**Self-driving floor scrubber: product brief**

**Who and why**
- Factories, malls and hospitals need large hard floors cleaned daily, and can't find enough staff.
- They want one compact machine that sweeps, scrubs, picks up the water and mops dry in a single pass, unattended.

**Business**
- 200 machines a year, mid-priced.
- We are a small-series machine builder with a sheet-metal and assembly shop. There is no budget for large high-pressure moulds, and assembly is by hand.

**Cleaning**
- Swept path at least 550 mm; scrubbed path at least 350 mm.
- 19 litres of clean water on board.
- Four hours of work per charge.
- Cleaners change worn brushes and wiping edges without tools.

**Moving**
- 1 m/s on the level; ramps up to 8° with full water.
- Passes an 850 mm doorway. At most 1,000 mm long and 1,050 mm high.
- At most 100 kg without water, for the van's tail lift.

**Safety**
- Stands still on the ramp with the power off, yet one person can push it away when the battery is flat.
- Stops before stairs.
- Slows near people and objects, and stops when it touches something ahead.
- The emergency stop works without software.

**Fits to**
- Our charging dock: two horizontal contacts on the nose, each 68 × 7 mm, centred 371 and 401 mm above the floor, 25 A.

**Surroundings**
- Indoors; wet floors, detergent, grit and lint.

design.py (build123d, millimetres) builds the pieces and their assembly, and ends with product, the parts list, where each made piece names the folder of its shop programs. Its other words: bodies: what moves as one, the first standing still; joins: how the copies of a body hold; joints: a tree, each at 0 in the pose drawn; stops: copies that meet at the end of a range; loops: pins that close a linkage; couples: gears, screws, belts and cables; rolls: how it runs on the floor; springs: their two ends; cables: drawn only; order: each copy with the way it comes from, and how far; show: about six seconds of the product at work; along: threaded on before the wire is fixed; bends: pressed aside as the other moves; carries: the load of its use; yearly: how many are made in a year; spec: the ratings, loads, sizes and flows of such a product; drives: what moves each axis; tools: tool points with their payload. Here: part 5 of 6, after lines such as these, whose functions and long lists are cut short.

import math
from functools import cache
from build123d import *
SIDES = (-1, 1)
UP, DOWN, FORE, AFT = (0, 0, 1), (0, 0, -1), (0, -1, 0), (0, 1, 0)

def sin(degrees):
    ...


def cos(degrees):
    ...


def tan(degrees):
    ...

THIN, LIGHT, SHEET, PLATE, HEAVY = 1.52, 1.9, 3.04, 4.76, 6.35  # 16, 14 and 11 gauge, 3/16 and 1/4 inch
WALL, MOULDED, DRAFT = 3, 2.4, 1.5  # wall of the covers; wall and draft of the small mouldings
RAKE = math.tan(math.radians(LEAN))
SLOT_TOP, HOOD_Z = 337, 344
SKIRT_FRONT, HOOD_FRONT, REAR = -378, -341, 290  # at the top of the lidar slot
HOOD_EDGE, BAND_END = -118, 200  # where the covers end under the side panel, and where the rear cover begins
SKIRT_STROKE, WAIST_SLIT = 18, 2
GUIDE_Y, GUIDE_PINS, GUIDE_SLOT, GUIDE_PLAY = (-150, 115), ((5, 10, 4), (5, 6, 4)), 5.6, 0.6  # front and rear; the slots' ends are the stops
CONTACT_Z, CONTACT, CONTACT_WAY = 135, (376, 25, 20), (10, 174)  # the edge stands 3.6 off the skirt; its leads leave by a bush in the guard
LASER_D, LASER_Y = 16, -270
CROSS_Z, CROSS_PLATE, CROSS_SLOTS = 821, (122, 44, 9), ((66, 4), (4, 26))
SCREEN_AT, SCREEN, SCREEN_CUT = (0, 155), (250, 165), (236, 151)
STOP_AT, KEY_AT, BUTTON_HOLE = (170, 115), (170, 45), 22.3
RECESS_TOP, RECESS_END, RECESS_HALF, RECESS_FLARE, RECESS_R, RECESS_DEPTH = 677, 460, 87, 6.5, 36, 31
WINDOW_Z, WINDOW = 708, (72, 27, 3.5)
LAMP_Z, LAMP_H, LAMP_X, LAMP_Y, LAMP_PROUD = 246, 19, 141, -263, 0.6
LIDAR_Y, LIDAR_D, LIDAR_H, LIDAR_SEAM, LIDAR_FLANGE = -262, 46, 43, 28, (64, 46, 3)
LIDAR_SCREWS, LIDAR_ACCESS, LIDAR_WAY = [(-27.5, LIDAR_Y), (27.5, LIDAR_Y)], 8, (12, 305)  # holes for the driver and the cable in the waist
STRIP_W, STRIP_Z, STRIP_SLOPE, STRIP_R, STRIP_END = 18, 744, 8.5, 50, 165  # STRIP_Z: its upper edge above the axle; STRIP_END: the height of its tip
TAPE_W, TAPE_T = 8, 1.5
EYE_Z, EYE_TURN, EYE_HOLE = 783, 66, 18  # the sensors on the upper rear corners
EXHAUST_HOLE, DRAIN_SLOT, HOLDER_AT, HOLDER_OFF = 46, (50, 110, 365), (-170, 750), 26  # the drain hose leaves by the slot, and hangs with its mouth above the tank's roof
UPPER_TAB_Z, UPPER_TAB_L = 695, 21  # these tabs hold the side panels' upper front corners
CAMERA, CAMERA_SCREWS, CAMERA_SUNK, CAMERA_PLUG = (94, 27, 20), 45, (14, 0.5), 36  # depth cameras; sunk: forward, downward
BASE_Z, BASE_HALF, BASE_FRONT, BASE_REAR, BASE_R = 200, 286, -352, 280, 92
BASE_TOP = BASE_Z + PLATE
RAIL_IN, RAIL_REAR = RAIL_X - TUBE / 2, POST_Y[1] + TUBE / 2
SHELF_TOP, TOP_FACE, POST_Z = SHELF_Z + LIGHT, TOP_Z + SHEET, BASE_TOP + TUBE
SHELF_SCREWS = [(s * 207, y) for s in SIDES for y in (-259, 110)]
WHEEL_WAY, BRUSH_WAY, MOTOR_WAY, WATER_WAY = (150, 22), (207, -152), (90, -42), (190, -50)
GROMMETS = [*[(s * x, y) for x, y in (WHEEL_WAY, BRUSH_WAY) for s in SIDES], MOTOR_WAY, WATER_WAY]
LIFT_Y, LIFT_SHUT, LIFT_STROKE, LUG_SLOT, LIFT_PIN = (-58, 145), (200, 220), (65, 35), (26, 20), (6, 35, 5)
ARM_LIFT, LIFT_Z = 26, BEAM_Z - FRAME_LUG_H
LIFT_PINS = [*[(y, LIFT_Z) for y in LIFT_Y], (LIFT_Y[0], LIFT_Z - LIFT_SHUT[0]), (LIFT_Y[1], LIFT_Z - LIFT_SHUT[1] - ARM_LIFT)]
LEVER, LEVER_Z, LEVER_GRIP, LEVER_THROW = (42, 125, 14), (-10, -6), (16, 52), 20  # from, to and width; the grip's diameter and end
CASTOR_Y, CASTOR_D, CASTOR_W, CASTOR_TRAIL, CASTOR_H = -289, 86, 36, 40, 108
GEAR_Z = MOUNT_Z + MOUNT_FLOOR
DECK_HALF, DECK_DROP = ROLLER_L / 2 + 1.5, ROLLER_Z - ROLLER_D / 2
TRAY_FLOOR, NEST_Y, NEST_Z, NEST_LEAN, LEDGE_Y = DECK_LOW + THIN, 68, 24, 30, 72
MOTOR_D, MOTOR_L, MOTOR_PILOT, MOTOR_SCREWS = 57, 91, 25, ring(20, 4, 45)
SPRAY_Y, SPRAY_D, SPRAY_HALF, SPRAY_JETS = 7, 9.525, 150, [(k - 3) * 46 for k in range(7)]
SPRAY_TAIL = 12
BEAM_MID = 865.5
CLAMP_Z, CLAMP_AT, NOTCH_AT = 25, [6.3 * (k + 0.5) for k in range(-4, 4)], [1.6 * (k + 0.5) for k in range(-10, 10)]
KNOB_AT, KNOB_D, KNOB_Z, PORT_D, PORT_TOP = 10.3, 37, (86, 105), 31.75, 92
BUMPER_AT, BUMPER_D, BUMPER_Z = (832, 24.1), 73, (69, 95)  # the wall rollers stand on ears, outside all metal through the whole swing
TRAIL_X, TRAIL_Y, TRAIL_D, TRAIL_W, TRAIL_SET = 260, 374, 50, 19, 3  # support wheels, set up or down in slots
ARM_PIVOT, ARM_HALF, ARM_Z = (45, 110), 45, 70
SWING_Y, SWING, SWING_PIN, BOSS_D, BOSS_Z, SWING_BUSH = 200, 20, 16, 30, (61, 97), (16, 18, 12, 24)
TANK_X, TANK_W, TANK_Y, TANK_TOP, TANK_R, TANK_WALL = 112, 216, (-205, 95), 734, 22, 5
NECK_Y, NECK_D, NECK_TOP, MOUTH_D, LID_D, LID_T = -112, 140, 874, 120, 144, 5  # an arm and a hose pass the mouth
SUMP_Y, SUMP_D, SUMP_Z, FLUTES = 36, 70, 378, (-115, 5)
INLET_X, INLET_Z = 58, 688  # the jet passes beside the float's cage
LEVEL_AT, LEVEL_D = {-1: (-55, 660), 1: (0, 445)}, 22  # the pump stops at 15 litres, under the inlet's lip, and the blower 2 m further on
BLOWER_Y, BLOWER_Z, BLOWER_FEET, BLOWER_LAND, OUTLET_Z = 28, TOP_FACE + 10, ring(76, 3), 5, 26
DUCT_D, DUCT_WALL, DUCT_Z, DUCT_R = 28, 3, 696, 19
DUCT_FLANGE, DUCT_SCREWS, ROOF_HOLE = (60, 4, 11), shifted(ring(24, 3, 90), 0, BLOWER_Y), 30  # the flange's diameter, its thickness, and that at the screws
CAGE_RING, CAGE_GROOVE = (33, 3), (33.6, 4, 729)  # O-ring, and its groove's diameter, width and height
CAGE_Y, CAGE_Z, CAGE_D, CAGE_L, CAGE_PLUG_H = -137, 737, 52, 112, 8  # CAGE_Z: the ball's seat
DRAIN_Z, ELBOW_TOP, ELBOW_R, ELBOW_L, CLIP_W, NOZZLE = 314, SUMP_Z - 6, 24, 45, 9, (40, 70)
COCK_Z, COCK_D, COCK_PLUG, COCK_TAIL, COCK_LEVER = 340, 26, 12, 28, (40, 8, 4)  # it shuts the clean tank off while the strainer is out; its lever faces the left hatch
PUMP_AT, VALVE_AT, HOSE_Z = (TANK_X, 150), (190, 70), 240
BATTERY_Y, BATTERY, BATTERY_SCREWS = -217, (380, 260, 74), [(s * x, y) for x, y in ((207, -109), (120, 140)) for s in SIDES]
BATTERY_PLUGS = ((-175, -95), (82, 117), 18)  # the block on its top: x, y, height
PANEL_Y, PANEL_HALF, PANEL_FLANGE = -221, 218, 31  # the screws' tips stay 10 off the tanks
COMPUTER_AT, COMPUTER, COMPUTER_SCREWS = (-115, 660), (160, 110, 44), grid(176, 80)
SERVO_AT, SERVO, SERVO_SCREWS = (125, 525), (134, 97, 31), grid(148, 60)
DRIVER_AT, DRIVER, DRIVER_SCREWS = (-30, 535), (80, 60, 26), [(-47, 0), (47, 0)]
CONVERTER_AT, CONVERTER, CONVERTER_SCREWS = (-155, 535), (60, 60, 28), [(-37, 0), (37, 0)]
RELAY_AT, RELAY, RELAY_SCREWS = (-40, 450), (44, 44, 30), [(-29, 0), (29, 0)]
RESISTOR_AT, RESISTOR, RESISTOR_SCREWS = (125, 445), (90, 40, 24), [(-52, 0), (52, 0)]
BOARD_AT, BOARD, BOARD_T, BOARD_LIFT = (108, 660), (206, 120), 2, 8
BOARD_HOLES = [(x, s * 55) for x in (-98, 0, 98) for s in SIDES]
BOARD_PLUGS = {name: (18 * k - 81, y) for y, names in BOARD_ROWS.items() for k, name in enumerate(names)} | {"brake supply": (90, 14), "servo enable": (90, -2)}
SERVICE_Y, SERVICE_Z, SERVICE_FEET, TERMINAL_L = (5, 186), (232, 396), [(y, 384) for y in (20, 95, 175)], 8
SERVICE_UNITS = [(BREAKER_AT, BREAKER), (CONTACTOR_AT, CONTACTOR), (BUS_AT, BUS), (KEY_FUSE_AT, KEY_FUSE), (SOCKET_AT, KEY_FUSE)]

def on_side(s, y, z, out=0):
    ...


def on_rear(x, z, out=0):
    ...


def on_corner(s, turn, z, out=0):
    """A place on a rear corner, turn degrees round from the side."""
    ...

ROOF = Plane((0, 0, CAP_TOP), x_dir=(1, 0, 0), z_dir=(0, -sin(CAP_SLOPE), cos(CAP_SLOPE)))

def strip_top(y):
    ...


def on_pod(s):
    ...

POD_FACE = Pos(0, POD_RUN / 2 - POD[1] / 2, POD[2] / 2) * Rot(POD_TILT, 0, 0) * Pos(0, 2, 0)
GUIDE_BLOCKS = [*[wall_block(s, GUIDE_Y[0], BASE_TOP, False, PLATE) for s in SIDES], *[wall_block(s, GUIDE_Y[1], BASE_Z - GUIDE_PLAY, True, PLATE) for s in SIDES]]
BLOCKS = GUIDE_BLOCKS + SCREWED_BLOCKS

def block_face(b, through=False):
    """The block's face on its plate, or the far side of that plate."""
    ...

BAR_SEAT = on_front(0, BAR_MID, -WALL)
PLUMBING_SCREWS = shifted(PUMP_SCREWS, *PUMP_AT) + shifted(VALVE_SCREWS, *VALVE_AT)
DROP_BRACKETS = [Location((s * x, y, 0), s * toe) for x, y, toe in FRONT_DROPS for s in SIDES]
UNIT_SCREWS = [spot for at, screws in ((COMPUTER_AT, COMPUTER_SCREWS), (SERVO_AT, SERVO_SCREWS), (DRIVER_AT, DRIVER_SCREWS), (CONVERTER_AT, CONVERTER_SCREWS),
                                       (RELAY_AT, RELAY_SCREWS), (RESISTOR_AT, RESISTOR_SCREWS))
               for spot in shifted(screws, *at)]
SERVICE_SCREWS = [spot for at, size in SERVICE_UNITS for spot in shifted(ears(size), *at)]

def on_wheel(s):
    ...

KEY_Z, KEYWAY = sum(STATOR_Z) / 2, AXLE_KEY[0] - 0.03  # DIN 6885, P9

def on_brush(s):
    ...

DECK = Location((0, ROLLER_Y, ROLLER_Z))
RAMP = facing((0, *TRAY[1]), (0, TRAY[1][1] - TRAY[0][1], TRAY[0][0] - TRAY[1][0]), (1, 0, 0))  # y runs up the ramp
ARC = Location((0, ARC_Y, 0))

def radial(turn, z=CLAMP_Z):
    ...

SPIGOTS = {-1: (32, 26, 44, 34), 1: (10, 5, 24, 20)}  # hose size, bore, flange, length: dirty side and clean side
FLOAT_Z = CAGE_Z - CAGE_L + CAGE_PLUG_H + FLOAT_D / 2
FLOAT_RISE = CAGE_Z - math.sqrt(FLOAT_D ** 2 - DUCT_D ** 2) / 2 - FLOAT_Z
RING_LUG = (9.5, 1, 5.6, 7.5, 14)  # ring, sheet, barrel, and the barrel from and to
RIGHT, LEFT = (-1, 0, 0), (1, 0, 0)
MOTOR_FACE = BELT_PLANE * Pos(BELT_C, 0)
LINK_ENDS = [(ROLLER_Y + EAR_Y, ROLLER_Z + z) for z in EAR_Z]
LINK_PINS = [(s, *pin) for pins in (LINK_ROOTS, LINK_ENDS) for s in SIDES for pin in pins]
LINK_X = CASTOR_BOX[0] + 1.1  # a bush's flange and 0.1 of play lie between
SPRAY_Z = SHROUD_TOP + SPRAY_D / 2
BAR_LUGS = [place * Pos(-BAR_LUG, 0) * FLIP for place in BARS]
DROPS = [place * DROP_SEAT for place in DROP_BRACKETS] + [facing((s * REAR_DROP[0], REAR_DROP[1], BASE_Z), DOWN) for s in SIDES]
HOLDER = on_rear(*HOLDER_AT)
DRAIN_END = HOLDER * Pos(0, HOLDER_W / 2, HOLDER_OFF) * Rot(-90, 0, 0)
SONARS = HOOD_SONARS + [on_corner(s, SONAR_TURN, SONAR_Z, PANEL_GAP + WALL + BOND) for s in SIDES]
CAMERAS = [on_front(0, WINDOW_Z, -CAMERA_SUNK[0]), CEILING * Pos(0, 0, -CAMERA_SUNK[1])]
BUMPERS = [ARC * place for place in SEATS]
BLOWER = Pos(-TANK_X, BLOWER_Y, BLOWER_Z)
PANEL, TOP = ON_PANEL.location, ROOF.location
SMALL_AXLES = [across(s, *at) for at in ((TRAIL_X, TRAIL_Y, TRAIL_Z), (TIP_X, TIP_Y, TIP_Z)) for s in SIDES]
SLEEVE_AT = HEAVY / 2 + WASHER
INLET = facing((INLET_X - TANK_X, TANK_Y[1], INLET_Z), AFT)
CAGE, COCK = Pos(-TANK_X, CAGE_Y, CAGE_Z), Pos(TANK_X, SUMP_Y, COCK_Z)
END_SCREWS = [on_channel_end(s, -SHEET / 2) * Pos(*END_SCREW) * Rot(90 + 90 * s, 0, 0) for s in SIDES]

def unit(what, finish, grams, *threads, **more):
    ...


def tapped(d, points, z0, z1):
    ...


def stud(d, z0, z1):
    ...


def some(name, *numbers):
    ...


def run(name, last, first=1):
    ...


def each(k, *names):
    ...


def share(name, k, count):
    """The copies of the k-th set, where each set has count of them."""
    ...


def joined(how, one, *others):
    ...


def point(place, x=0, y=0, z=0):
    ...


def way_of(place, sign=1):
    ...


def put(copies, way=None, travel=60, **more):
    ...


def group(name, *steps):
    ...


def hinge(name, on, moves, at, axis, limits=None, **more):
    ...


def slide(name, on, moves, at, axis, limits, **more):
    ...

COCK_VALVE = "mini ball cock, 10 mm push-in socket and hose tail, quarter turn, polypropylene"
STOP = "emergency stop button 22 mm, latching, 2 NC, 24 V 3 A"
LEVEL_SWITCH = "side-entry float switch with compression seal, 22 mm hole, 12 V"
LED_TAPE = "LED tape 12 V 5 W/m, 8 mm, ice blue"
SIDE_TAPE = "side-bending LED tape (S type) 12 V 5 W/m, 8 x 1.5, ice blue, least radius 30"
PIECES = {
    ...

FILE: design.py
    "Drain elbow": unit("moulded elbow cuff of the 32 mm drain hose, EPDM", "black rubber", 40, material="rubber EPDM"),
    "Drain nozzle": unit("end cuff of the 32 mm drain hose, EPDM", "black rubber", 40, material="rubber EPDM"),
    "Drain cap": unit("push-in cap of the 32 mm drain hose, EPDM", "black rubber", 22, material="rubber EPDM"),
    "Hose holder": unit("snap-in pipe clip 40 mm with M4 thread insert", "black plastic", 7, tapped(4, [(0, 0)], 0, 6), material="PP"),
    "Hose clip": unit("worm-drive hose clip 30 to 45, stainless", "stainless steel", 18),
    "Hose cuff": unit("push-on rubber cuff of the 32 mm suction hose", "black rubber", 16, material="rubber EPDM"),
    "Hose tail": unit("barbed reducing hose connector 8 x 6", "white plastic", 1, material="PP"),
    "Level switch": unit(LEVEL_SWITCH, "white plastic", 20, material="PP"),
    "Level switch seal": unit(LEVEL_SWITCH, "black rubber", 2, material="rubber EPDM"),
    "Float ball": unit("hollow float ball 40 mm", "white plastic", 8, material="PP"),
    "Cage plug": unit("flanged push-in plug for a 46 mm bore", "black plastic", 6, material="TPE"),
    "Cage ring": unit(f"O-ring {CAGE_RING[0]} x {CAGE_RING[1]}, EPDM", "black rubber", 1, material="rubber EPDM"),
    "Cock": unit(COCK_VALVE, "white plastic", 18, material="PP"),
    "Cock lever": unit(COCK_VALVE, "blue plastic", 4, material="PP"),
    "Blower": unit("brushless bypass blower 24 V 250 W, 16 kPa, with driver", "black plastic", 1100),
    "Muffler": unit("push-on foam-lined muffler with exhaust filter, 36 mm", "black plastic", 110, material="PP"),
    "Pump": unit("diaphragm pump 24 V 8 W, 0.5 l/min", "black plastic", 260),
    "Strainer": unit("in-line strainer, 80 mesh, 8 mm push-in stem", "white plastic", 20, material="PP"),
    "Water valve": unit("solenoid valve 24 V 4 W, normally closed", "black plastic", 110),

    "Battery": unit("LiFePO4 battery 25.6 V 50 Ah with BMS protection, CAN, thermistor and fused charge port, IP65", "#24407a plastic", 12000),
    "Computer": unit("fanless navigation computer 12 V 25 W with IMU, Wi-Fi and 4G", "aluminium", 850),
    "Wheel servo": unit("two-axis hub motor servo driver 24 V, 2 x 15 A, 30 A peak, CAN, wired enable, brake chopper", "black paint", 420),
    "Braking resistor": unit("aluminium-housed braking resistor 5 ohm 100 W", "aluminium", 150),
    "Roller driver": unit("brushless motor driver 24 V 15 A", "black paint", 150),
    "Converter": unit("DC-DC converter 24 V to 12 V 10 A", "aluminium", 170),
    "Main breaker": unit("resettable fuse: circuit breaker 60 A 48 V DC with isolating lever", "black plastic", 110),
    "Charge relay": unit("DC relay 40 A, normally open, coil 12 V", "black plastic", 60),
    "Charging socket": unit("touch-proof two-pole charging socket 30 A with cap", "black plastic", 35),
    "Contact strip": unit("pressure-sensitive safety edge 25 x 20, switches at 2 mm, 13 mm of over-travel, self-adhesive, with end resistor", "black rubber", 90, material="rubber EPDM"),
    "Key fuse": unit("blade fuse 10 A 32 V in holder", "black plastic", 20),
    "Contactor": unit("DC contactor 100 A, coil 24 V", "black plastic", 190),
    "Fuse block": unit("blade fuse block, 6 ways with negative bus, 100 A", "black plastic", 110),
    "Lidar": unit("2D lidar 12 V 3 W, 270 degrees", "black plastic", 160),
    "Depth camera": unit("stereo depth camera, USB 5 V 2 W", "black plastic", 75, tapped(3, [(s * CAMERA_SCREWS / 2, 0) for s in SIDES], -CAMERA[2], 4 - CAMERA[2])),
    "Side camera": unit("compact depth camera, USB 5 V 1.5 W", "black plastic", 30),
    "Sonar": unit("oval ultrasonic sensor 12 V, twin transducer", "black plastic", 22),
    "Rear sonar": unit("round ultrasonic sensor 12 V, 18 mm snap-in body", "#303030 plastic", 16, material="TPU"),
    "Drop sensor": unit("narrow-beam time-of-flight sensor 12 V, 18 mm snap-in body", "#303030 plastic", 16, material="TPU"),
    "Line laser": unit("cross-line laser module 16 mm, 12 V, class 1", "black paint", 18),
    "Screen": unit("touch screen 10.1 inch, 12 V 6 W, adhesive gasket", "black plastic", 480),
    "Stop switch": unit(STOP, "yellow plastic", 30, stud(22, 0, -14)),
    "Stop button": unit(STOP, "red plastic", 14),
    "Key switch": unit("key switch 22 mm, 24 V 10 A", "chrome", 55, stud(22, 0, -14)),
    **{name: unit(LED_TAPE, "white plastic", 4) for name in ("Right corner lamp", "Left corner lamp")},
    **{name: unit(SIDE_TAPE, "white plastic", 16) for name in ("Right side lamp", "Left side lamp")},
}

HANDS = ((1, -1, "right"), (2, 1, "left"))  # copy, side, name
COVER_BLOCKS = {"Skirt-1": (4, 1), "Hood-1": (8, 5), "Right panel-1": (13, 9), "Left panel-1": (18, 14), "Rear cover-1": (22, 19)}

BODIES = {
    "frame": ["Base plate-1"],
    **{f"{hand} wheel": each(k, "Rim", "Magnet ring", "Tyre", "Wheel cover", "Encoder ring", "Brake disc", "Wheel seal", "Rim bearing outer ring", "Cover bearing outer ring") + share("Wheel screw", k, 6) for k, s, hand in HANDS},
    **{f"{hand} brake lever": [f"Brake lever-{k}"] for k, s, hand in HANDS},
    "bumper": each(1, "Skirt", "Waist", "Right corner lens", "Left corner lens", "Right corner lamp", "Left corner lamp")
    + run("Fixing block", len(GUIDE_BLOCKS)) + run("Block insert", len(GUIDE_BLOCKS)) + run("Front guide pin", 2) + run("Rear guide pin", 2),
    "castor fork": ["Castor fork-1"],
    "castor wheel": ["Castor wheel-1"],
    **{f"{hand} brush": each(k, "Brush motor shaft", "Brush hub", "Hub set screw", "Brush disc", "Bristles", "Brush screw") for k, s, hand in HANDS},
    **{f"link {k}": [f"Deck link-{k}", *some("Link bush", k, k + 4)] for k in range(1, 5)},
    "deck": each(1, "Shroud", "Drive plate", "Idler plate", "Roller door", "Spray bar", "Spray plug", "Hose tail", "Housing plug", "Roller motor", "Belt", "Belt guard", "Tray rail")
    + [c for k in (1, 2) for c in each(k, "Thumb screw", "Door nut", "Deck ear", "Deck lug", "Bearing housing", "Roller seal", "Guard screw")]
    + [c for k in range(1, 5) for c in each(k, "Roller bearing outer ring", "Roller motor screw")]
    + run("Housing screw", 6) + run("Link pivot", 8, 5) + each(3, "Actuator pin", "Actuator nut"),
    "tray": each(1, "Debris tray", "Tray end", "Tray front", "Tray flap") + run("Tray magnet", 2),
    "roller": each(1, "Roller brush", "Idler shaft", "Drive shaft", "Large pulley", "Pulley screw") + run("Drive pin", 2) + run("Roller bearing inner ring", 4),
    "roller rotor": ["Roller motor shaft-1", "Small pulley-1", "Pulley screw-2"],
    "deck actuator": ["Actuator-1"],
    "deck rod": ["Actuator rod-1"],
    "squeegee actuator": ["Squeegee actuator-1"],
    "squeegee rod": ["Squeegee actuator rod-1"],
    "arm": ["Lift arm-1", "Swing boss-1", *run("Tool lug", 2), *each(4, "Actuator pin", "Actuator nut")] + [c for k in (1, 2) for c in each(k, "Arm bush", "Swing bush", "Arm spring post", "Spring post nut", "Centring spring")],
    "squeegee": each(1, "Carrier", "Swing pin", "Swing clip", "Swing stop", "Beam top", "Front wall", "Rear wall", "Hose port", "Hose cuff", "Front blade", "Rear blade", "Front band", "Rear band",
                     "Mop holder", "Mop pad")
    + [c for k in (1, 2) for c in each(k, "Carrier spring post", "End plug", "End seal", "End clamp", "End screw", "Roller seat", "Roller sleeve", "Roller washer", "Roller bolt", "Roller nut", "Wheel lug", "Wheel sleeve", "Wheel bolt",
                                       "Wheel nut", "Star knob", "Knob stud", "Knob nut", "Mop screw", "Mop nut")]
    + run("Wheel washer", 4) + [c for k in range(1, len(CLAMP_AT) + 1) for c in each(k, "Spacer", "Blade screw", "Blade thumb screw")],
    **{f"{hand} wall roller": [f"Wall roller-{k}"] for k, s, hand in HANDS},
    **{f"{hand} support wheel": [f"Support wheel-{k}"] for k, s, hand in HANDS},
    **{f"{hand} tip roller": [f"Support wheel-{k + 2}"] for k, s, hand in HANDS},
    "float": ["Float ball-1"],
    "cock": ["Cock lever-1"],
}

UNDER_BASE = [*run("Wheel bracket", 2), *run("Arm hanger", 2), *run("Tip leg", 2), *run("Sensor bracket", len(DROP_BRACKETS)), "Castor bracket-1"]
JOINS = [
    *joined("weld", "Base plate-1", *run("Side rail", 2), "Cross rail-1", *UNDER_BASE, "Nose guard-1"), ["Contact strip-1", "Nose guard-1", "glue"], ["Guard bush-1", "Nose guard-1", "press"],
    ["Bearer-1", "Lift beam-1", "weld"],
    *joined("snap", "Base plate-1", *run("Grommet", len(GROMMETS)), *some("Drop sensor", 5, 6)),
    *[each(k, "Drop sensor", "Sensor bracket") + ["snap"] for k in range(1, len(DROP_BRACKETS) + 1)],
    # Pressing a clinch nut home makes the plate flow into its undercut; ring and undercut are drawn as a plain shank
    *[join for plate, nut, count in (("Shelf", "Shelf nut", 2), ("Top plate", "Buffer nut", 3), ("Electrics panel", "Panel nut", 2 + len(UNIT_SCREWS)), ("Electrics panel", "Standoff nut", len(BOARD_HOLES)),
                                     ("Service panel", "Service nut", len(SERVICE_SCREWS)), ("Idler plate", "Door nut", 2), ("Beam top", "Knob nut", 2), ("Beam top", "Mop nut", 2))
      for join in joined("press", f"{plate}-1", *run(nut, count))],
    *[[f"Tube insert-{k}", f"Post-{k}", "press"] for k in range(1, 5)],
    *joined("weld", "Shroud-1", "Drive plate-1", "Idler plate-1", "Spray bar-1", "Tray rail-1", *run("Deck ear", 2), *run("Deck lug", 2)),  # spray bar, rail and lugs are masked for coating
    *joined("press", "Spray bar-1", "Spray plug-1", "Hose tail-1"), ["Housing plug-1", "Bearing housing-1", "press"],
    ["Drive pin-1", "Idler shaft-1", "press"], ["Drive pin-2", "Drive shaft-1", "press"],
    *joined("weld", "Debris tray-1", "Tray end-1", "Tray front-1"), ["Tray flap-1", "Debris tray-1", "glue"], *joined("glue", "Tray front-1", *run("Tray magnet", 2)),
    *[[f"Link bush-{n}", f"Deck link-{k}", "press"] for k in range(1, 5) for n in (k, k + 4)],
    *joined("weld", "Lift arm-1", "Swing boss-1", *run("Tool lug", 2)),
    *joined("press", "Lift arm-1", *run("Arm bush", 2)),
    *joined("press", "Swing boss-1", *run("Swing bush", 2)),
    *joined("weld", "Carrier-1", "Swing pin-1", "Swing stop-1"), ["Swing clip-1", "Swing pin-1", "snap"],
    ["Mop pad-1", "Mop holder-1", "glue"],  # only its hook tape is glued: the pad peels off for washing
    *joined("weld", "Front wall-1", *run("Spacer", len(CLAMP_AT))),
    *joined("weld", "Beam top-1", "Front wall-1", "Rear wall-1", "Hose port-1", *run("End plug", 2), *run("Roller seat", 2), *run("Wheel lug", 2)),
    *joined("weld", "Recovery tank-1", *run("Large spigot", 2)), ["Small spigot-1", "Clean tank-1", "weld"],  # spin-welded
    ["Muffler-1", "Blower-1", "press"], ["Strainer-1", "Pump-1", "press"], ["Cock-1", "Small spigot-1", "press"],  # a bead and push-in collets hold them
    *joined("press", "Standpipe-1", *run("Standpipe insert", len(DUCT_SCREWS))),
    *joined("press", "Float cage-1", "Cage ring-1", "Cage plug-1"), ["Cage ring-1", "Standpipe-1", "press"],  # cage and plug are pulled by hand for rinsing
    ["Tank lid-1", "Recovery tank-1", "press"], ["Tank lid-2", "Clean tank-1", "press"],  # rubber bungs, pulled by hand for filling and rinsing
    ["Hose cuff-1", "Hose port-1", "press"], ["Hose cuff-2", "Large spigot-2", "press"],
    ["Drain elbow-1", "Large spigot-1", "press"], ["Hose clip-1", "Drain elbow-1", "clamp"], ["Drain nozzle-1", "Hose holder-1", "clamp"], ["Drain cap-1", "Drain nozzle-1", "press"],
    ["Blower seal-1", "Blower-1", "glue"],
    *joined("glue", "Skirt-1", "Waist-1", "Right corner lens-1", "Left corner lens-1"),
    *joined("glue", "Hood-1", "Forward camera holder-1", "Floor camera holder-1", "Insulator-1", *run("Bezel", 4)),
    *[[f"Sonar-{k}", bezel, "glue"] for k, bezel in enumerate(run("Bezel", 4) + run("Corner bezel", 2), 1)],
    *joined("snap", "Rear cover-1", *run("Rear sonar", 2)),
    *joined("glue", "Cap-1", "Cross plate-1", "Screen-1", *run("Neck collar", 2)),
    ["Line laser-1", "Cross plate-1", "glue"],
    *[join for cover, span in COVER_BLOCKS.items() for join in joined("glue", cover, *run("Fixing block", *span))],
    *[[f"Block insert-{k}", f"Fixing block-{k}", "press"] for k in range(1, len(BLOCKS) + 1)],
]
for k, s, hand in HANDS:
    Hand, tank = hand.title(), ("Recovery tank-1", "Clean tank-1")[k - 1]
    JOINS += [
        *joined("weld", f"Side rail-{k}", *share("Post", k, 2), "Cross rail-1", f"Panel tab-{k}"), [f"Upper tab-{k}", f"Post-{2 * k - 1}", "weld"],
        *joined("weld", f"{Hand} shelf rail-1", *share("Post", k, 2), *run("Lift beam", 2)),
        *joined("press", f"{Hand} shelf rail-1", *share("Rail nut", k, 2)),
        *joined("weld", f"Lift beam-{k}", *share("Frame lug", k, 2)),
        *joined("press", f"Axle-{k}", *each(k, "Axle key", "Stator", "Rim bearing inner ring"), *share("Outlet bush", k, 2)),
        each(k, "Encoder head", "Axle") + ["glue"],
        *joined("press", f"Rim-{k}", *each(k, "Rim bearing outer ring", "Wheel seal")),
        *joined("glue", f"Rim-{k}", *each(k, "Magnet ring", "Tyre")),
        each(k, "Cover bearing outer ring", "Wheel cover") + ["press"], each(k, "Encoder ring", "Wheel cover") + ["glue"],
        *joined("press", f"Bearing housing-{k}", *share("Roller bearing outer ring", k, 2), f"Roller seal-{k}"),
        *joined("press", ("Idler shaft-1", "Drive shaft-1")[k - 1], *share("Roller bearing inner ring", k, 2)),
        [f"Level switch seal-{k}", tank, "press"], [f"Tank pad-{k}", "Top plate-1", "glue"],
        [f"{Hand} corner lamp-1", f"{Hand} corner lens-1", "glue"], [f"{Hand} side lamp-1", f"{Hand} light strip-1", "glue"],
        *joined("glue", f"{Hand} panel-1", f"{Hand} light strip-1", f"{Hand} lamp frame-1", *each(k, "Hatch frame", "Corner bezel")), [f"{Hand} lamp frame-1", f"{Hand} light strip-1", "glue"],
        *joined("glue", f"Hatch-{k}", *share("Hatch magnet", k, 4)), *joined("magnet", f"Hatch frame-{k}", *share("Hatch magnet", k, 4)),
        each(k, "Side camera", "Camera pod") + ["glue"],
    ]

JOINTS = [
    *[hinge(f"{hand} wheel", "frame", f"{hand} wheel", point(on_wheel(s), z=KEY_Z), LEFT) for k, s, hand in HANDS],
    *[hinge(f"{hand} brake lever", "frame", f"{hand} brake lever", point(on_wheel(s), z=sum(LEVER_Z) / 2), RIGHT, [0, LEVER_THROW], holds_by=each(k, "Brake lever", "Brake")) for k, s, hand in HANDS],
    slide("bumper", "frame", "bumper", (0, GUIDE_Y[0], BASE_TOP), AFT, [0, SKIRT_STROKE]),
    hinge("castor swivel", "frame", "castor fork", (0, CASTOR_Y, CASTOR_H - 12), UP),
    hinge("castor wheel", "castor fork", "castor wheel", (0, CASTOR_Y - CASTOR_TRAIL, CASTOR_D / 2), LEFT),
    *[hinge(f"{hand} brush", "frame", f"{hand} brush", point(on_brush(s), z=GEAR_Z), (0, 0, -s)) for k, s, hand in HANDS],
    # Each lift's range is its actuator's stroke; once the tool meets the floor, the rod runs on in the lugs' slots
    hinge("deck actuator", "frame", "deck actuator", (0, *LIFT_PINS[0]), LEFT),
    slide("deck lift", "deck actuator", "deck rod", (0, *LIFT_PINS[2]), DOWN, [0, LIFT_STROKE[0]]),
    *[hinge(f"link {k}", "frame", f"link {k}", (s * LINK_X, y, z), LEFT) for k, (s, y, z) in enumerate(LINK_PINS[:4], 1)],
    hinge("deck", "link 1", "deck", (-LINK_X, *LINK_ENDS[0]), LEFT),
    slide("tray", "deck", "tray", point(DECK, 0, LEDGE_Y, TRAY_FLOOR), RIGHT, [0, 2 * DECK_HALF], comes_out=True, after={"deck lift": DECK_DROP}, holds_by=["Tray magnet-1", "Idler plate-1"]),
    hinge("roller", "deck", "roller", point(DECK), LEFT),
    hinge("roller rotor", "deck", "roller rotor", point(MOTOR_FACE), LEFT),
    hinge("squeegee actuator", "frame", "squeegee actuator", (0, *LIFT_PINS[1]), LEFT),
    slide("squeegee lift", "squeegee actuator", "squeegee rod", (0, *LIFT_PINS[3]), UP, [ARM_LIFT - LIFT_STROKE[1], ARM_LIFT]),
    hinge("arm", "frame", "arm", (0, *ARM_PIVOT), LEFT),
    hinge("swing", "arm", "squeegee", (0, SWING_Y, ARM_Z), UP, [-SWING, SWING]),
    *[hinge(f"{hand} wall roller", "squeegee", f"{hand} wall roller", point(BUMPERS[k - 1], z=BUMPER_Z[0]), UP) for k, s, hand in HANDS],
    *[hinge(f"{hand} support wheel", "squeegee", f"{hand} support wheel", point(SMALL_AXLES[k - 1], z=SLEEVE_AT + TRAIL_W / 2), LEFT) for k, s, hand in HANDS],
    *[hinge(f"{hand} tip roller", "frame", f"{hand} tip roller", point(SMALL_AXLES[k + 1], z=SLEEVE_AT + TRAIL_W / 2), LEFT) for k, s, hand in HANDS],
    slide("float", "frame", "float", (-TANK_X, CAGE_Y, FLOAT_Z), UP, [0, FLOAT_RISE], holds_by="load"),  # the ball is also free to turn
    hinge("cock", "frame", "cock", point(COCK), LEFT, [0, 90], holds_by=["Cock lever-1", "Cock-1"]),
]


def block_steps(cover):
    """The blocks, each with its insert, are bonded to the inside of a cover."""
    last, first = COVER_BLOCKS[cover]
    steps = []
    for k in range(first, last + 1):
        b = BLOCKS[k - 1]
        steps += [group(f"block {k}", put(f"Fixing block-{k}"), put(f"Block insert-{k}", way_of(block_face(b)), 12)),
                  put(f"@block {k}", way_of(b["place"] * Rot(0, -90, 0)), 40)]
    return steps


def cover_screws(cover):
    """The screws of the upper tabs pass the hood's shoulder, and go down through the top plate's notches."""
    last, first = COVER_BLOCKS[cover]
    return [put(f"Cover screw-{k - len(GUIDE_BLOCKS)}", path=[[0, 0, 70], [-math.copysign(15, b["at"][0]), 0, 0], [0, 0, 80]]) if b["z"] == UPPER_TAB_Z else
            put(f"Cover screw-{k - len(GUIDE_BLOCKS)}", UP if b["hanging"] else DOWN, 30) for k, b in enumerate(BLOCKS[first - 1:last], first)]


def wheel_steps(k, s):
    out, inward = (s, 0, 0), (-s, 0, 0)
    return [put(each(k, "Brake", "Brake disc", "Brake lever"), out, 40), put(share("Brake screw", k, 4), inward, 15),
            group(f"wheel {k}",
                  put(f"Rim-{k}"), put(f"Tyre-{k}", out, 70), put(f"Magnet ring-{k}", out),
                  put(each(k, "Rim bearing inner ring", "Rim bearing outer ring"), out),
                  group(f"stator {k}", put(f"Axle-{k}"), put(f"Axle key-{k}", UP, 12), put(f"Outlet bush-{2 * k - 1}", DOWN, 14), put(f"Outlet bush-{2 * k}", UP, 14),
                        put(f"Stator-{k}", out), put(f"Encoder head-{k}", out, 30), put(f"Wave washer-{k}", out, 15)),
                  put(f"@stator {k}", out, 105), put(f"Wheel seal-{k}", inward, 55),
                  group(f"cover {k}", put(f"Wheel cover-{k}"), put(each(k, "Cover bearing inner ring", "Cover bearing outer ring"), inward, 20), put(f"Encoder ring-{k}", inward, 12)),
                  put(f"@cover {k}", out, 25), put(share("Wheel screw", k, 6), out, 15)),
            put(f"@wheel {k}", out, 110), put(f"Axle nut-{k}", inward, 35)]


def small_wheel_steps(k, s):
    out, inward = (s, 0, 0), (-s, 0, 0)
    return [put(f"Wheel washer-{2 * k - 1}", out, 10), put(f"Wheel sleeve-{k}", out, 10), put(f"Support wheel-{k}", out, 25), put(f"Wheel bolt-{k}", out, 45),
            put(f"Wheel washer-{2 * k}", inward, 15), put(f"Wheel nut-{k}", inward, 15)]


def housing_steps(k, s):
    inward = (-s, 0, 0)
    return [group(f"housing {k}",
                  put(f"Bearing housing-{k}"),
                  *[put(each(n, "Roller bearing inner ring", "Roller bearing outer ring"), inward, 30) for n in (2 * k - 1, 2 * k)],
                  put(f"Roller seal-{k}", inward, 12), put(("Idler shaft-1", "Drive shaft-1")[k - 1], inward), put(f"Drive pin-{k}", FORE, 45)),
            put(f"@housing {k}", inward, 50), put(share("Housing screw", k, 3), (s, 0, 0), 15)]


def brush_steps(k, s):
    return [group(f"brush drive {k}",
                  put(f"Brush mount-{k}"), put(each(k, "Brush motor", "Brush motor shaft"), UP, 150), put(share("Brush motor screw", k, 4), DOWN, 15),
                  put(f"Brush hub-{k}", DOWN, 20), put(f"Hub set screw-{k}", (-s, 0, 0), 30)),
            put(f"@brush drive {k}", path=[[0, 0, -8], [-2.5 * s, -6, 0], [0, 0, -200]]), put(share("Mount screw", k, 3), DOWN, 15)]


def side_steps(k, s, hand):
    Hand, out, inward = hand.title(), way_of(on_pod(s)), way_of(on_pod(s), -1)
    corner = way_of(SONARS[k + 3])
    return [group(f"{hand} side",
                  put(f"{Hand} panel-1"), put(f"{Hand} light strip-1", (s, 0, 0), 40), put(f"{Hand} lamp frame-1", (-s, 0, 0), 40), put(f"{Hand} side lamp-1", (-s, 0, 0), 40),
                  put(f"Hatch frame-{k}", inward, 40),
                  put(f"Camera pod-{k}", out, 20), put(share("Pod screw", k, 2), inward, 15), put(f"Side camera-{k}", way_of(on_pod(s) * POD_FACE), 30),
                  put(f"Corner bezel-{k}", corner, 20), put(f"Sonar-{k + 4}", corner, 30), *block_steps(f"{Hand} panel-1")),
            put(f"@{hand} side", (s, 0, 0), 120), *cover_screws(f"{Hand} panel-1"),
            group(f"hatch {k}", put(f"Hatch-{k}"), put(share("Hatch magnet", k, 4), inward, 25)), put(f"@hatch {k}", out, 40)]


ORDER = [
    put("Base plate-1"), put(run("Side rail", 2), UP, 30), put("Cross rail-1", UP, 30), put(run("Post", 4) + run("Panel tab", 2), UP, 30), put(run("Upper tab", 2), UP, 60),
    put(["Right shelf rail-1", "Left shelf rail-1"], FORE, 520), put("Lift beam-1", FORE, 260), put("Lift beam-2", AFT, 160), put(run("Frame lug", 4), DOWN, 40), put("Bearer-1", UP, 10),
    put([*UNDER_BASE, "Nose guard-1"], DOWN, 30), put(run("Rail nut", len(SHELF_SCREWS)), DOWN, 35),
    *[step for k, s, hand in HANDS for step in small_wheel_steps(k + 2, s)],
    put(run("Tube insert", 4), UP, 25), put(run("Grommet", len(GROMMETS)), UP, 15), *[put(f"Drop sensor-{k}", way_of(place), 20) for k, place in enumerate(DROPS, 1)],
    put("Guard bush-1", path=[[0, 10, 0], [0, 0, -60]]), put("Contact strip-1", DOWN, 30),
    put(each(1, "Castor plate", "Castor fork", "Castor wheel"), DOWN, 40), put(run("Castor screw", 4), DOWN, 15),
    *[put(each(1, name, f"{name} rod"), (0, -sin(tilt), cos(tilt)), 620, turn={"at": [0, y, z], "axis": list(LEFT), "angle": tilt})
      for name, y, z, tilt in zip(("Actuator", "Squeegee actuator"), LIFT_Y, (POST_Z + 4, BASE_TOP), (-16, 16))],
    put(run("Actuator pin", 2), path=[[60, 0, 0], [0, 30, 0], [0, 0, 420]]), put(run("Actuator nut", 2), path=[[-60, 0, 0], [0, 30, 0], [0, 0, 420]]),

    group("deck",
          put("Shroud-1"), put("Tray rail-1", RIGHT, 420), put("Drive plate-1", LEFT, 20), group("idler plate", put("Idler plate-1"), put(run("Door nut", 2), LEFT, 10)), put("@idler plate", RIGHT, 20),
          put([*run("Deck ear", 2), *run("Deck lug", 2), "Spray bar-1"], UP, 80), put("Spray plug-1", RIGHT, 15), put("Hose tail-1", LEFT, 15),
          *housing_steps(2, 1),
          put(each(1, "Roller motor", "Roller motor shaft"), path=[[-29, 0, 0], [0, -60, 60]]), put(run("Roller motor screw", 4), LEFT, 15),
          group("belt drive", put("Large pulley-1"), put("Small pulley-1", LEFT, 30), put("Belt-1", in_place="wound")),  # an endless belt, laid round both
          put("@belt drive", LEFT, 30),
          put("Pulley screw-1", FORE, 30), put("Pulley screw-2", way_of(MOTOR_FACE * Rot(0, 90, 0)), 20),
          put("Belt guard-1", LEFT, 35), put(run("Guard screw", 2), LEFT, 15), put("Roller brush-1", RIGHT, 420),
          group("door", put("Roller door-1"), *housing_steps(1, -1), put("Housing plug-1", RIGHT, 10)), put("@door", RIGHT, 70), put(run("Thumb screw", 2), RIGHT, 15),
          group("tray", put("Debris tray-1"), put("Tray end-1", LEFT, 15), put("Tray front-1", RIGHT, 15), put("Tray flap-1", way_of(RAMP), 15), put(run("Tray magnet", 2), RIGHT, 10)),
          put("@tray", RIGHT, 420)),
    group("deck with links", put("@deck"),
          *[step for k, (s, y, z) in enumerate(LINK_PINS[:4], 1) for step in (
              group(f"link {k}", put(f"Deck link-{k}"), put(some("Link bush", k, k + 4), (-s, 0, 0), 10)), put(f"@link {k}", (s, 0, 0), 15), put(f"Link pivot-{k + 4}", (s, 0, 0), 20))]),
    put("@deck with links", DOWN, 220), put(some("Link pivot", 1, 2), RIGHT, 20), put(some("Link pivot", 3, 4), LEFT, 20),

    group("arm",
          put("Lift arm-1"), put(["Swing boss-1", *run("Tool lug", 2)], UP, 70), put("Arm bush-1", LEFT, 15), put("Arm bush-2", RIGHT, 15), put("Swing bush-1", DOWN, 20), put("Swing bush-2", UP, 20),
          group("carrier", put("Carrier-1"), put(["Swing pin-1", "Swing stop-1"], UP, 15)), put("@carrier", DOWN, 50), put("Swing clip-1", FORE, 25),
          put(run("Centring spring", 2), UP, 40), put("Arm spring post-1", RIGHT, 45), put("Arm spring post-2", LEFT, 45), put(run("Carrier spring post", 2), UP, 45),
          put("Spring post nut-1", LEFT, 10), put("Spring post nut-2", RIGHT, 10)),
    put("@arm", DOWN, 80), put("Arm pivot-1", RIGHT, 20), put("Arm pivot-2", LEFT, 20),
    put(some("Actuator pin", 3, 4), LEFT, 300), put(some("Actuator nut", 3, 4), RIGHT, 300),
    *[step for k, s, hand in HANDS for step in wheel_steps(k, s)],

    group("pump", put("Pump-1"), put("Strainer-1", FORE, 15)), put("@pump", path=[[0, 0, 60], [0, 240, 0]]),
    put("Water valve-1", path=[[0, 0, 75], [0, 300, 0]]), put(run("Plumbing screw", len(PLUMBING_SCREWS)), path=[[0, 0, 100], [0, 280, 0]]),
    put("Battery-1", path=[[0, 0, 6], [0, -320, 0]]), put(run("Battery screw", 4), UP, 15), put("Lidar bracket-1", path=[[0, 0, 6], [0, -160, 0]]), put(run("Lidar bracket screw", 2), UP, 15),
    group("service panel", put("Service panel-1"), put(run("Service nut", len(SERVICE_SCREWS)), LEFT, 10),
          put(each(1, "Main breaker", "Contactor", "Fuse block", "Key fuse", "Charging socket"), RIGHT, 30), put(run("Service screw", len(SERVICE_SCREWS)), RIGHT, 15)),
    put("@service panel", RIGHT, 80), put(run("Service panel screw", len(SERVICE_FEET)), RIGHT, 15),
    group("skirt",
          put("Skirt-1"), put("Waist-1", UP, 60),
          *[step for k, s, hand in HANDS for step in (put(f"{hand.title()} corner lens-1", (s, -1, 0), 30), put(f"{hand.title()} corner lamp-1", (-s, 1, 0), 30))],
          *block_steps("Skirt-1")),
    put("@skirt", FORE, 540), put(run("Rear guide pin", 2), UP, 30), put(run("Return spring", 2), DOWN, 100), put(run("Front guide pin", 2) + run("Anchor pin", 2), DOWN, 30),
    put(run("Lidar spacer", 2), path=[[0, 0, 10], [0, -160, 0]]), put("Lidar-1", FORE, 160), put(run("Lidar screw", 2), UP, 70),
    *[step for k, s, hand in HANDS for step in brush_steps(k, s)],

    group("shelf", put("Shelf-1"), put(run("Shelf nut", 2), DOWN, 10)), put("@shelf", UP, 360), put(run("Shelf screw", len(SHELF_SCREWS)), UP, 15),
    group("panel", put("Electrics panel-1"), put(run("Panel nut", 2), DOWN, 10), put(run("Panel nut", 2 + len(UNIT_SCREWS), 3) + run("Standoff nut", len(BOARD_HOLES)), AFT, 10)),
    put("@panel", UP, 40), put(run("Panel screw", 2), UP, 15),
    put(each(1, "Computer", "Wheel servo", "Roller driver", "Converter", "Charge relay", "Braking resistor"), FORE, 50), put(run("Unit screw", len(UNIT_SCREWS)), FORE, 15),
    put(run("Standoff", len(BOARD_HOLES)), FORE, 15), put("Control board-1", FORE, 30), put(run("Board screw", len(BOARD_HOLES)), FORE, 15),
    group("recovery tank", put("Recovery tank-1"), put("Large spigot-1", DOWN, 15), put("Large spigot-2", AFT, 15), put(each(1, "Level switch", "Level switch seal"), AFT, 70),
          group("standpipe", put("Standpipe-1"), put(run("Standpipe insert", len(DUCT_SCREWS)), UP, 12)),
          put("@standpipe", path=[[0, NECK_Y - 50, 0], [0, 0, 350]], turn={"at": [-TANK_X, BLOWER_Y + DUCT_FLANGE[0] / 2 + 2, DUCT_Z + 4], "axis": list(LEFT), "angle": 90}),  # it goes in end first
          put(run("Standpipe screw", len(DUCT_SCREWS)), UP, 15)),
    group("clean tank", put("Clean tank-1"), put("Small spigot-1", DOWN, 15), put(each(2, "Level switch", "Level switch seal"), AFT, 70)),
    put("@recovery tank", UP, 410), put("@clean tank", UP, 530),
    group("drain elbow", put("Drain elbow-1"), put("Hose clip-1", UP, 25)), put("@drain elbow", DOWN, 35), put(each(1, "Cock", "Cock lever"), DOWN, 25),
    group("top", put("Top plate-1"), put(run("Buffer nut", 3), DOWN, 10), put(run("Front cap post", 2) + run("Rear cap post", 2) + run("Rubber buffer", 3), UP, 20), put(run("Cap post screw", 4) + run("Tank pad", 2), DOWN, 15)),
    put("@top", UP, 145), put(run("Top screw", 4) + some("Panel screw", 3, 4), UP, 20),
    group("blower", put("Blower-1"), put("Blower seal-1", DOWN, 30), put("Muffler-1", AFT, 25)), put("@blower", UP, 140), put(run("Blower screw", 3), UP, 15),
    put("Hose cuff-2", AFT, 35),

    group("hood",
          put("Hood-1"),
          *[step for k, place, holder in ((2, CAMERAS[1], "Floor camera holder-1"), (1, CAMERAS[0], "Forward camera holder-1")) for step in (
              group(f"camera {k}", put(holder), put(f"Depth camera-{k}", way_of(place), 40), put(share("Camera screw", k, 2), way_of(place, -1), 12)), put(f"@camera {k}", way_of(place, -1), 30))],
          group("contacts", put("Insulator-1"), put(run("Charging bar", 2), way_of(BAR_SEAT), 10),
                *[put(run(name, count), way_of(BAR_SEAT, -1), 12) for name, count in (("Bar screw", 4), ("Ring lug", 2), ("Lug screw", 2))]), put("@contacts", way_of(BAR_SEAT, -1), 30),
          *[put(f"{name}-{k}", way_of(place), 30) for k, place in enumerate(SONARS[:4], 1) for name in ("Bezel", "Sonar")], *block_steps("Hood-1")),
    put("@hood", FORE, 620), *cover_screws("Hood-1"),
    *[step for k, s, hand in HANDS for step in side_steps(k, s, hand)],
    group("rear", put("Rear cover-1"), *[put(f"Rear sonar-{k}", way_of(on_corner(s, EYE_TURN, EYE_Z)), 25) for k, s, hand in HANDS], *block_steps("Rear cover-1"),
          put("Hose holder-1", way_of(HOLDER), 15), put("Holder screw-1", way_of(HOLDER, -1), 15)),

    put("@rear", AFT, 120), *cover_screws("Rear cover-1"), put("Drain nozzle-1", way_of(DRAIN_END), 70), put("Drain cap-1", way_of(DRAIN_END), 20),
    group("cap", put("Cap-1"), put("Cross plate-1", FORE, 70), put("Line laser-1", AFT, 30), put(["Screen-1", "Key switch-1"], ROOF.z_dir), put(["Stop switch-1", "Stop button-1"], ROOF.z_dir),
          put(run("Switch nut", 2) + run("Neck collar", 2), -ROOF.z_dir, 50)),
    put("@cap", UP, 130), put(run("Cap screw", 4), ROOF.z_dir, 15),
    group("float cage", put("Float cage-1"), put("Cage ring-1", DOWN, 20), put("Float ball-1", DOWN, 60), put("Cage plug-1", DOWN, 15)),
    put("@float cage", UP, 260), put(run("Tank lid", 2), UP, 40),

    group("squeegee",
          put("Beam top-1"), put(["Front wall-1", "Rear wall-1"], DOWN, 20),
          put(run("End plug", 2) + run("Spacer", len(CLAMP_AT)), DOWN, 45), put(["Hose port-1", *run("Roller seat", 2), *run("Wheel lug", 2)], UP, 50),
          put(run("Knob nut", 2) + run("Mop nut", 2), DOWN, 50),  # after anodising
          put(run("End seal", 2), DOWN, 45), put(run("End clamp", 2), DOWN, 45), *[put(f"End screw-{k}", way_of(place), 15) for k, place in enumerate(END_SCREWS, 1)],
          put("Front blade-1", FORE, 20), put("Front band-1", FORE, 20), put("Rear blade-1", DOWN, 45), put("Rear band-1", DOWN, 45),
          *[step for k, turn in enumerate(CLAMP_AT, 1) for step in (put(f"Blade screw-{k}", -radial(turn).z_dir, 20), put(f"Blade thumb screw-{k}", radial(turn).z_dir, 20))],
          *[put(run(name, 2), UP, 65) for name in ("Roller sleeve", "Wall roller", "Roller washer", "Roller bolt")], put(run("Roller nut", 2), DOWN, 55),
          *[step for k, s, hand in HANDS for step in small_wheel_steps(k, s)],
          put("Mop holder-1", UP, 70), put(run("Mop screw", 2), UP, 15), put("Mop pad-1", DOWN, 15)),
    put("@squeegee", AFT, 150), *[put(each(k, "Star knob", "Knob stud"), UP, 20) for k in (1, 2)], put("Hose cuff-1", UP, 35),
    *[put(each(k, "Brush disc", "Bristles"), DOWN, 80) for k in (1, 2)], put(run("Brush screw", 2), DOWN, 20),
]

SIGNAL, MOTORS, POWER = -281, -287, -293  # the harness lies in three layers ahead of the panel
HEAVY_LEADS, LIGHT_LEADS, RISER_Y, FEED_Z = -194, -184, 180, 350  # and in two behind the service panel, from where it runs up and forward
RED, DARK_LEAD, GREY, BLUE = "red rubber", "black rubber", "grey rubber", "blue rubber"


def cable(d, finish, *corners):
    """A cable along straight runs with round bends; a corner is a point on the frame, or (body, point)."""
    bodies = [c[0] if len(c) == 2 else "frame" for c in corners]
    points = [Vector(*(c[1] if len(c) == 2 else c)) for c in corners]
    legs = [b - a for a, b in zip(points, points[1:])]
    through = [(bodies[0], points[0], legs[0])]
    for body, corner, a, b in zip(bodies[1:], points[1:], legs, legs[1:]):
        reach = 3.1 * d * tan(a.get_angle(b) / 2)
        through += [(body, corner - a.normalized() * reach, a), (body, corner + b.normalized() * reach, b)]
    through.append((bodies[-1], points[-1], legs[-1]))
    return {"d": d, "finish": finish, "through": [[body, [round(v, 1) for v in at], [round(v, 3) for v in way.normalized()]] for body, at, way in through]}


def socket(at, size):
    return lambda along: (at[0] + along, PANEL_Y - size[2] - 3, at[1] - size[1] / 4 + 2)


def plug(name, pin=0):
    x, y = BOARD_PLUGS[name]
    return point(PANEL * Pos(*BOARD_AT), x + pin, y, BOARD_LIFT + BOARD_T)


computer, servo, driver, converter = socket(COMPUTER_AT, COMPUTER), socket(SERVO_AT, SERVO), socket(DRIVER_AT, DRIVER), socket(CONVERTER_AT, CONVERTER)
relay, resistor = socket(RELAY_AT, RELAY), socket(RESISTOR_AT, RESISTOR)


def terminal(at):
    return lambda along: (TERMINAL_L - RAIL_IN - SHEET, at[0] + along, at[1])


breaker, contactor, fuse_block, key_fuse, charging_socket = (terminal(at) for at, size in SERVICE_UNITS)
PLUG_Z = BASE_TOP + BATTERY[2] + BATTERY_PLUGS[2] / 2


def battery_aft(x, lane, b):
    """From the rear of the battery's plugs to a terminal."""
    return [(x, BATTERY_Y + BATTERY_PLUGS[1][1], PLUG_Z), (x, -50, PLUG_Z), (lane, -10, b[2]), (lane, *b[1:]), b]


def battery_fore(x, layer, z):
    """From the front of the battery's plugs, over the waist, to a layer."""
    return [(x, BATTERY_Y + BATTERY_PLUGS[1][0], PLUG_Z), (x, -180, PLUG_Z), (x, -180, z), (x, layer, z)]


def bar_lead(lug):
    """The last run into a charging bar's lug."""
    barrel, end = RING_LUG[2] / 2, RING_LUG[4]
    return [point(lug, end + 16, 0, 40), point(lug, end + 16, 0, barrel), point(lug, end - 5, 0, barrel)]


def link(a, b, x):
    """From terminal to terminal behind the service panel."""
    return [a, (x, *a[1:]), (x, *b[1:]), b]


def feeder(a, x, layer, b):
    """From a terminal forward under the shelf, and up to a socket."""
    return [a, (x, *a[1:]), (x, a[1] - 60, FEED_Z), (x, layer, FEED_Z), (b[0], layer, FEED_Z), (b[0], layer, b[2]), b]


def riser(a, lane, x, z, y):
    """From a terminal up behind the tanks to the lane (x, z) under the cap, and along it to y."""
    return [a, (lane, *a[1:]), (lane, RISER_Y, a[2]), (lane, RISER_Y, 430), (x, RISER_Y, 430), (x, RISER_Y, z), (x, y, z)]


def jumper(a, b, layer, level=None):
    """From socket to socket across the panel, straight or by way of a level."""
    middle = [(a[0], layer, level), (b[0], layer, level)] if level else []
    return [a, (a[0], layer, a[2]), *middle, (b[0], layer, b[2]), b]


def trunk(a, layer, x, z, y):
    """From a socket up or down to the lane (x, z), and along it to y."""
    across_panel = [(a[0], layer, z)] if abs(a[0] - x) > 40 else []
    return [a, (a[0], layer, a[2]), *across_panel, (x, layer, z), (x, y, z)]


def stem(place, z, reach=20, x=0):
    """The last run into the back of a sensor or switch."""
    return [point(place, x, 0, z - reach), point(place, x, 0, z)]


KEY, STOP_SWITCH, LAMP_BACK = TOP * Pos(*KEY_AT), TOP * Pos(*STOP_AT), SKIRT_FRONT + RAKE * (LAMP_Z - SLOT_TOP) + WALL - LAMP_PROUD + TAPE_T
BLOWER_PLUG, TAPE_Z = point(BLOWER, 10, -52, 73), strip_top(BAND_END) - STRIP_W / 2
SWITCH_PLUGS = {s: (s * TANK_X + x, TANK_Y[1] + 12, z) for s, (x, z) in LEVEL_AT.items()}
HOSE_Y, LAMP_FEED, LAMP_LOOP = 250, LAMP_Y - 10, LAMP_BACK + 9.5

# Rails: the battery gives 25.6 V through the 60 A main breaker, and reports to the computer by CAN.
# Motor rail, 25.6 V behind the contactor, whose coil runs through the key and the stop button's first contact, to the fuse block:
#   wheel servo 30 A (2 x 4 mm2) -> both stators (3 x 1.5 mm2), with their encoders in the same cable; roller driver 15 A (2 x 1.5 mm2) -> roller motor and Hall sensors;
#   blower 15 A; control board 10 A -> side brushes, both actuators (each limited to 2 A), pump and valve. The board reads each side brush's current, and stops one that jams.
#   Over 31 V the servo's chopper switches in the braking resistor, which takes 190 W; an 8 degree ramp gives at most 88 at 0.6 m/s, to which descents are held. A suppressor on the board clips what is left.
# Brake rail, 25.6 V 1.1 A from the key through the stop button's second contact, fused on the board: both brakes' coils, and, through the switches of both
#   release levers in series, the wheel servo's wired enable. Button or key cut it off from the motor rail, so the wheels can't feed it; the board reads rail and enable.
# Logic rail, 12 V 10 A from the converter behind the 10 A key fuse and the key: computer -> lidar, four cameras, screen, laser;
#   control board, fused at 2.6 A -> lamps (1.5 A), two sensor buses (0.5 A each: front, side, corner and rear sonar, inner, outer and rear drop sensor),
#   charge relay, level switches and contact strip.
# CAN joins the computer to the wheel servo and the control board, which sets the roller's and the blower's speed.
# Stop button or key set both brakes and disable the servo without firmware; the board sets the brakes when the contact strip is pressed, or the battery falls silent.
#   They hold 24 N m; the full robot needs 12.5 on an 8 degree ramp.
# The charging bars go to the battery's charge port, 25 A, through the charge relay, which the board closes only when it reads the dock's voltage on them.
#   The charging socket goes to the same port; bars and socket have leads of 6 mm2.
# Each cable holds all the cores of its unit, but for the single leads of battery, charging bars and socket, switches and contact strip, and those inside the wheels, where the axle's bore is sealed with silicone.
# The ties that lace the lanes to the rails, and the ear clips on the thin water hoses, are left off
CABLES = [
    cable(7, RED, *battery_aft(-168, -176, breaker(-20))),
    cable(7, RED, *link(breaker(20), contactor(-12), HEAVY_LEADS)),
    cable(7, RED, *link(contactor(12), fuse_block(44), HEAVY_LEADS)),
    cable(7, DARK_LEAD, *battery_aft(-158, -166, fuse_block(-44))),
    cable(5, RED, *battery_aft(-146, -193, charging_socket(-10))),
    cable(5, DARK_LEAD, *battery_aft(-136, -186, charging_socket(10))),
    cable(5, RED, *battery_fore(-165, POWER, 368), (relay(-12)[0], POWER, 368), (relay(-12)[0], POWER, relay(0)[2]), relay(-12)),
    cable(5, RED, relay(12), (relay(12)[0], POWER, relay(0)[2]), *bar_lead(BAR_LUGS[1])),
    cable(5, DARK_LEAD, *battery_fore(-135, POWER, 360), *bar_lead(BAR_LUGS[0])),
    cable(3, GREY, *jumper(plug("charge relay"), relay(0), SIGNAL, 470)),
    cable(4, BLUE, *battery_fore(-105, SIGNAL, 378), (-105, SIGNAL, computer(0)[2]), computer(10)),
    cable(4, RED, *link(breaker(8), key_fuse(-10), LIGHT_LEADS)),
    cable(4, RED, *riser(key_fuse(10), LIGHT_LEADS, KEY_AT[0] - 5, 756, KEY_AT[1] + 4), *stem(KEY, -44, 76, -5)[1:]),
    cable(4, RED, *trunk(converter(-25), SIGNAL, 28, 764, KEY_AT[1]), *stem(KEY, -44, 68)),
    cable(3, RED, *stem(KEY, -44, x=5)[::-1], *stem(STOP_SWITCH, -44, x=5)),
    cable(3, RED, *stem(KEY * Pos(0, -4), -44, 26, 5)[::-1], *stem(STOP_SWITCH * Pos(0, 4), -44, 26, 5)),
    cable(3, RED, *trunk(plug("brake supply"), POWER, 218, 772, STOP_AT[1] - 4), *stem(STOP_SWITCH * Pos(5, -5), -44, 62)),
    cable(3, GREY, *jumper(plug("servo enable"), servo(59), SIGNAL)),
    cable(5, DARK_LEAD, *jumper(servo(30), resistor(30), MOTORS)),
    cable(4, RED, *riser(contactor(0), -176, STOP_AT[0], 772, STOP_AT[1] + 2), *stem(STOP_SWITCH, -44)[1:]),
    cable(3, DARK_LEAD, *link(contactor(6), fuse_block(34), LIGHT_LEADS)),
    cable(4, DARK_LEAD, *feeder(fuse_block(-32), -200, MOTORS, converter(-8))),
    cable(6, DARK_LEAD, *feeder(fuse_block(-20), -180, POWER, driver(25))),
    cable(9, DARK_LEAD, *feeder(fuse_block(-6), -172, POWER, servo(-33))),
    cable(5, DARK_LEAD, *feeder(fuse_block(8), -162, POWER, plug("motor supply"))),
    cable(6, DARK_LEAD, *riser(fuse_block(22), -166, -25, 780, BLOWER_PLUG[1]), (-25, *BLOWER_PLUG[1:]), BLOWER_PLUG),
    cable(4, DARK_LEAD, *jumper(converter(4), computer(-36), SIGNAL)),
    cable(4, DARK_LEAD, *jumper(converter(22), plug("logic supply"), SIGNAL, 585)),
    cable(4, BLUE, *jumper(computer(42), servo(-50), SIGNAL, 600)),
    cable(4, BLUE, *jumper(computer(56), plug("computer"), SIGNAL, 735)),
    cable(3, GREY, *jumper(plug("roller driver"), driver(10), MOTORS, 572)),
    cable(3, GREY, *trunk(plug("blower"), MOTORS, -33, 788, BLOWER_PLUG[1]), (-33, BLOWER_PLUG[1], BLOWER_PLUG[2] - 5), (*BLOWER_PLUG[:2], BLOWER_PLUG[2] - 5)),

    cable(5, DARK_LEAD, *trunk(driver(-25), MOTORS, 191, 353, MOTOR_WAY[1]), (*MOTOR_WAY, 353), (*MOTOR_WAY, 140), ("deck", (88, -110, 182)), ("deck", (84, -160, 182)),
          *[("deck", at) for at in stem(MOTOR_FACE, -MOTOR_L - 5, 17)]),
    cable(4, DARK_LEAD, *trunk(plug("deck lift"), MOTORS, 199, 362, LIFT_Y[0] + 38), (199, LIFT_Y[0] + 38, 270), ("deck actuator", (19, LIFT_Y[0] + 38, 270))),
    cable(4, DARK_LEAD, *trunk(plug("squeegee lift"), MOTORS, 207, 367, LIFT_Y[1] - 38), (207, LIFT_Y[1] - 38, 290), ("squeegee actuator", (19, LIFT_Y[1] - 38, 290))),
    cable(3, DARK_LEAD, *trunk(plug("valve"), MOTORS, VALVE_AT[0], 345, VALVE_AT[1]), (*VALVE_AT, HOSE_Z + 42)),
    cable(4, DARK_LEAD, *trunk(plug("pump"), MOTORS, 215, 358, PUMP_AT[1]), (60, PUMP_AT[1], 358), (60, PUMP_AT[1], HOSE_Z + 19)),
    *[cable(4, GREY, *trunk(plug(name), SIGNAL, x, z, 135), (x, 135, SWITCH_PLUGS[s][2]), (SWITCH_PLUGS[s][0], 135, SWITCH_PLUGS[s][2]), SWITCH_PLUGS[s])
      for name, s, x, z in (("recovery level", -1, 0, 788), ("clean level", 1, 18, 779))],

    cable(4, BLUE, *trunk(computer(-70), SIGNAL, 0, 384, -200), (0, -200, LIDAR_WAY[1]), (0, LIDAR_Y + LIDAR_D / 2 - 1, LIDAR_WAY[1])),
    cable(4, BLUE, *trunk(computer(-48), SIGNAL, -15, 794, SCREEN_AT[1]), point(TOP, -15, SCREEN_AT[1], -14)),
    cable(4, GREY, *trunk(computer(-12), SIGNAL, -50, 750, -205), (0, -205, CROSS_Z), (0, LASER_Y + 40, CROSS_Z)),
    *[cable(4, BLUE, computer(along), (computer(along)[0], SIGNAL, computer(along)[2]), (computer(along)[0], SIGNAL, z), *stem(place, -CAMERA[2], 22, CAMERA_PLUG))
      for place, along, z in zip(CAMERAS, (14, 28), (WINDOW_Z, RECESS_TOP))],
    cable(3, GREY, *trunk(plug("lamps"), SIGNAL, 203, 380, -170), (203, -170, LAMP_Z), (235, -170, LAMP_Z),
          *[("bumper", point(on_side(1, LAMP_FEED, LAMP_Z, out))) for out in (-35, LAMP_PROUD - WALL - TAPE_T)]),
    *[cable(1.5, colour, *trunk(plug("contact strip", pin), SIGNAL + pin, BRUSH_WAY[0] - 4, 386 + pin, BRUSH_WAY[1] + 2 + pin), (BRUSH_WAY[0] - 4, BRUSH_WAY[1] + 2 + pin, 195),
            *[(CONTACT_WAY[1] - pin, y, z) for y, z in ((BRUSH_WAY[1] + 2 + pin, 195), (BASE_FRONT + 12, 195), (BASE_FRONT + 12, CONTACT_Z), (BASE_FRONT - HEAVY, CONTACT_Z))])
      for colour, pin in ((RED, -1.25), (DARK_LEAD, 1.25))],
    cable(3, GREY, *[("bumper", (s * 160, y, LAMP_Z)) for s, y in ((1, LAMP_BACK), (1, LAMP_LOOP), (-1, LAMP_LOOP), (-1, LAMP_BACK))]),

    cable(12, "clear", point(COCK, z=-COCK_TAIL), (TANK_X, SUMP_Y, HOSE_Z), (TANK_X, PUMP_AT[1] - 76, HOSE_Z)),
    cable(9, "clear", (PUMP_AT[0] + 32, PUMP_AT[1], HOSE_Z), (VALVE_AT[0], PUMP_AT[1], HOSE_Z), (VALVE_AT[0], VALVE_AT[1] + 17, HOSE_Z)),
    cable(9, "clear", (VALVE_AT[0], VALVE_AT[1] - 17, HOSE_Z), (*WATER_WAY, HOSE_Z), (*WATER_WAY, 180),
          (140, -40, 160), ("deck", (150, -80, 120)),  # a service loop over the shroud lets the deck down
          *[("deck", point(DECK, x, SPRAY_Y + aft, SPRAY_Z)) for x, aft in ((WATER_WAY[0], 50), (WATER_WAY[0], 0), (SPRAY_HALF + SPRAY_TAIL, 0))]),
    cable(36, DARK_LEAD, *[("squeegee", point(ARC, 0, BEAM_MID, z)) for z in (PORT_TOP, 130)], (0, HOSE_Y, 340),
          *[(INLET_X - TANK_X, HOSE_Y, z) for z in (520, INLET_Z)], point(INLET, z=SPIGOTS[-1][3])),
    # The drain hose is taken from its holder, uncapped and lowered into a bucket or a sink
    cable(38, DARK_LEAD, (-TANK_X, SUMP_Y + ELBOW_L, DRAIN_Z), *[point(on_rear(x, z, HOLDER_OFF)) for x, z in ((-TANK_X, DRAIN_Z), (-TANK_X, 470), (HOLDER_AT[0], 640))],
          point(DRAIN_END, z=12 - NOZZLE[1])),
]
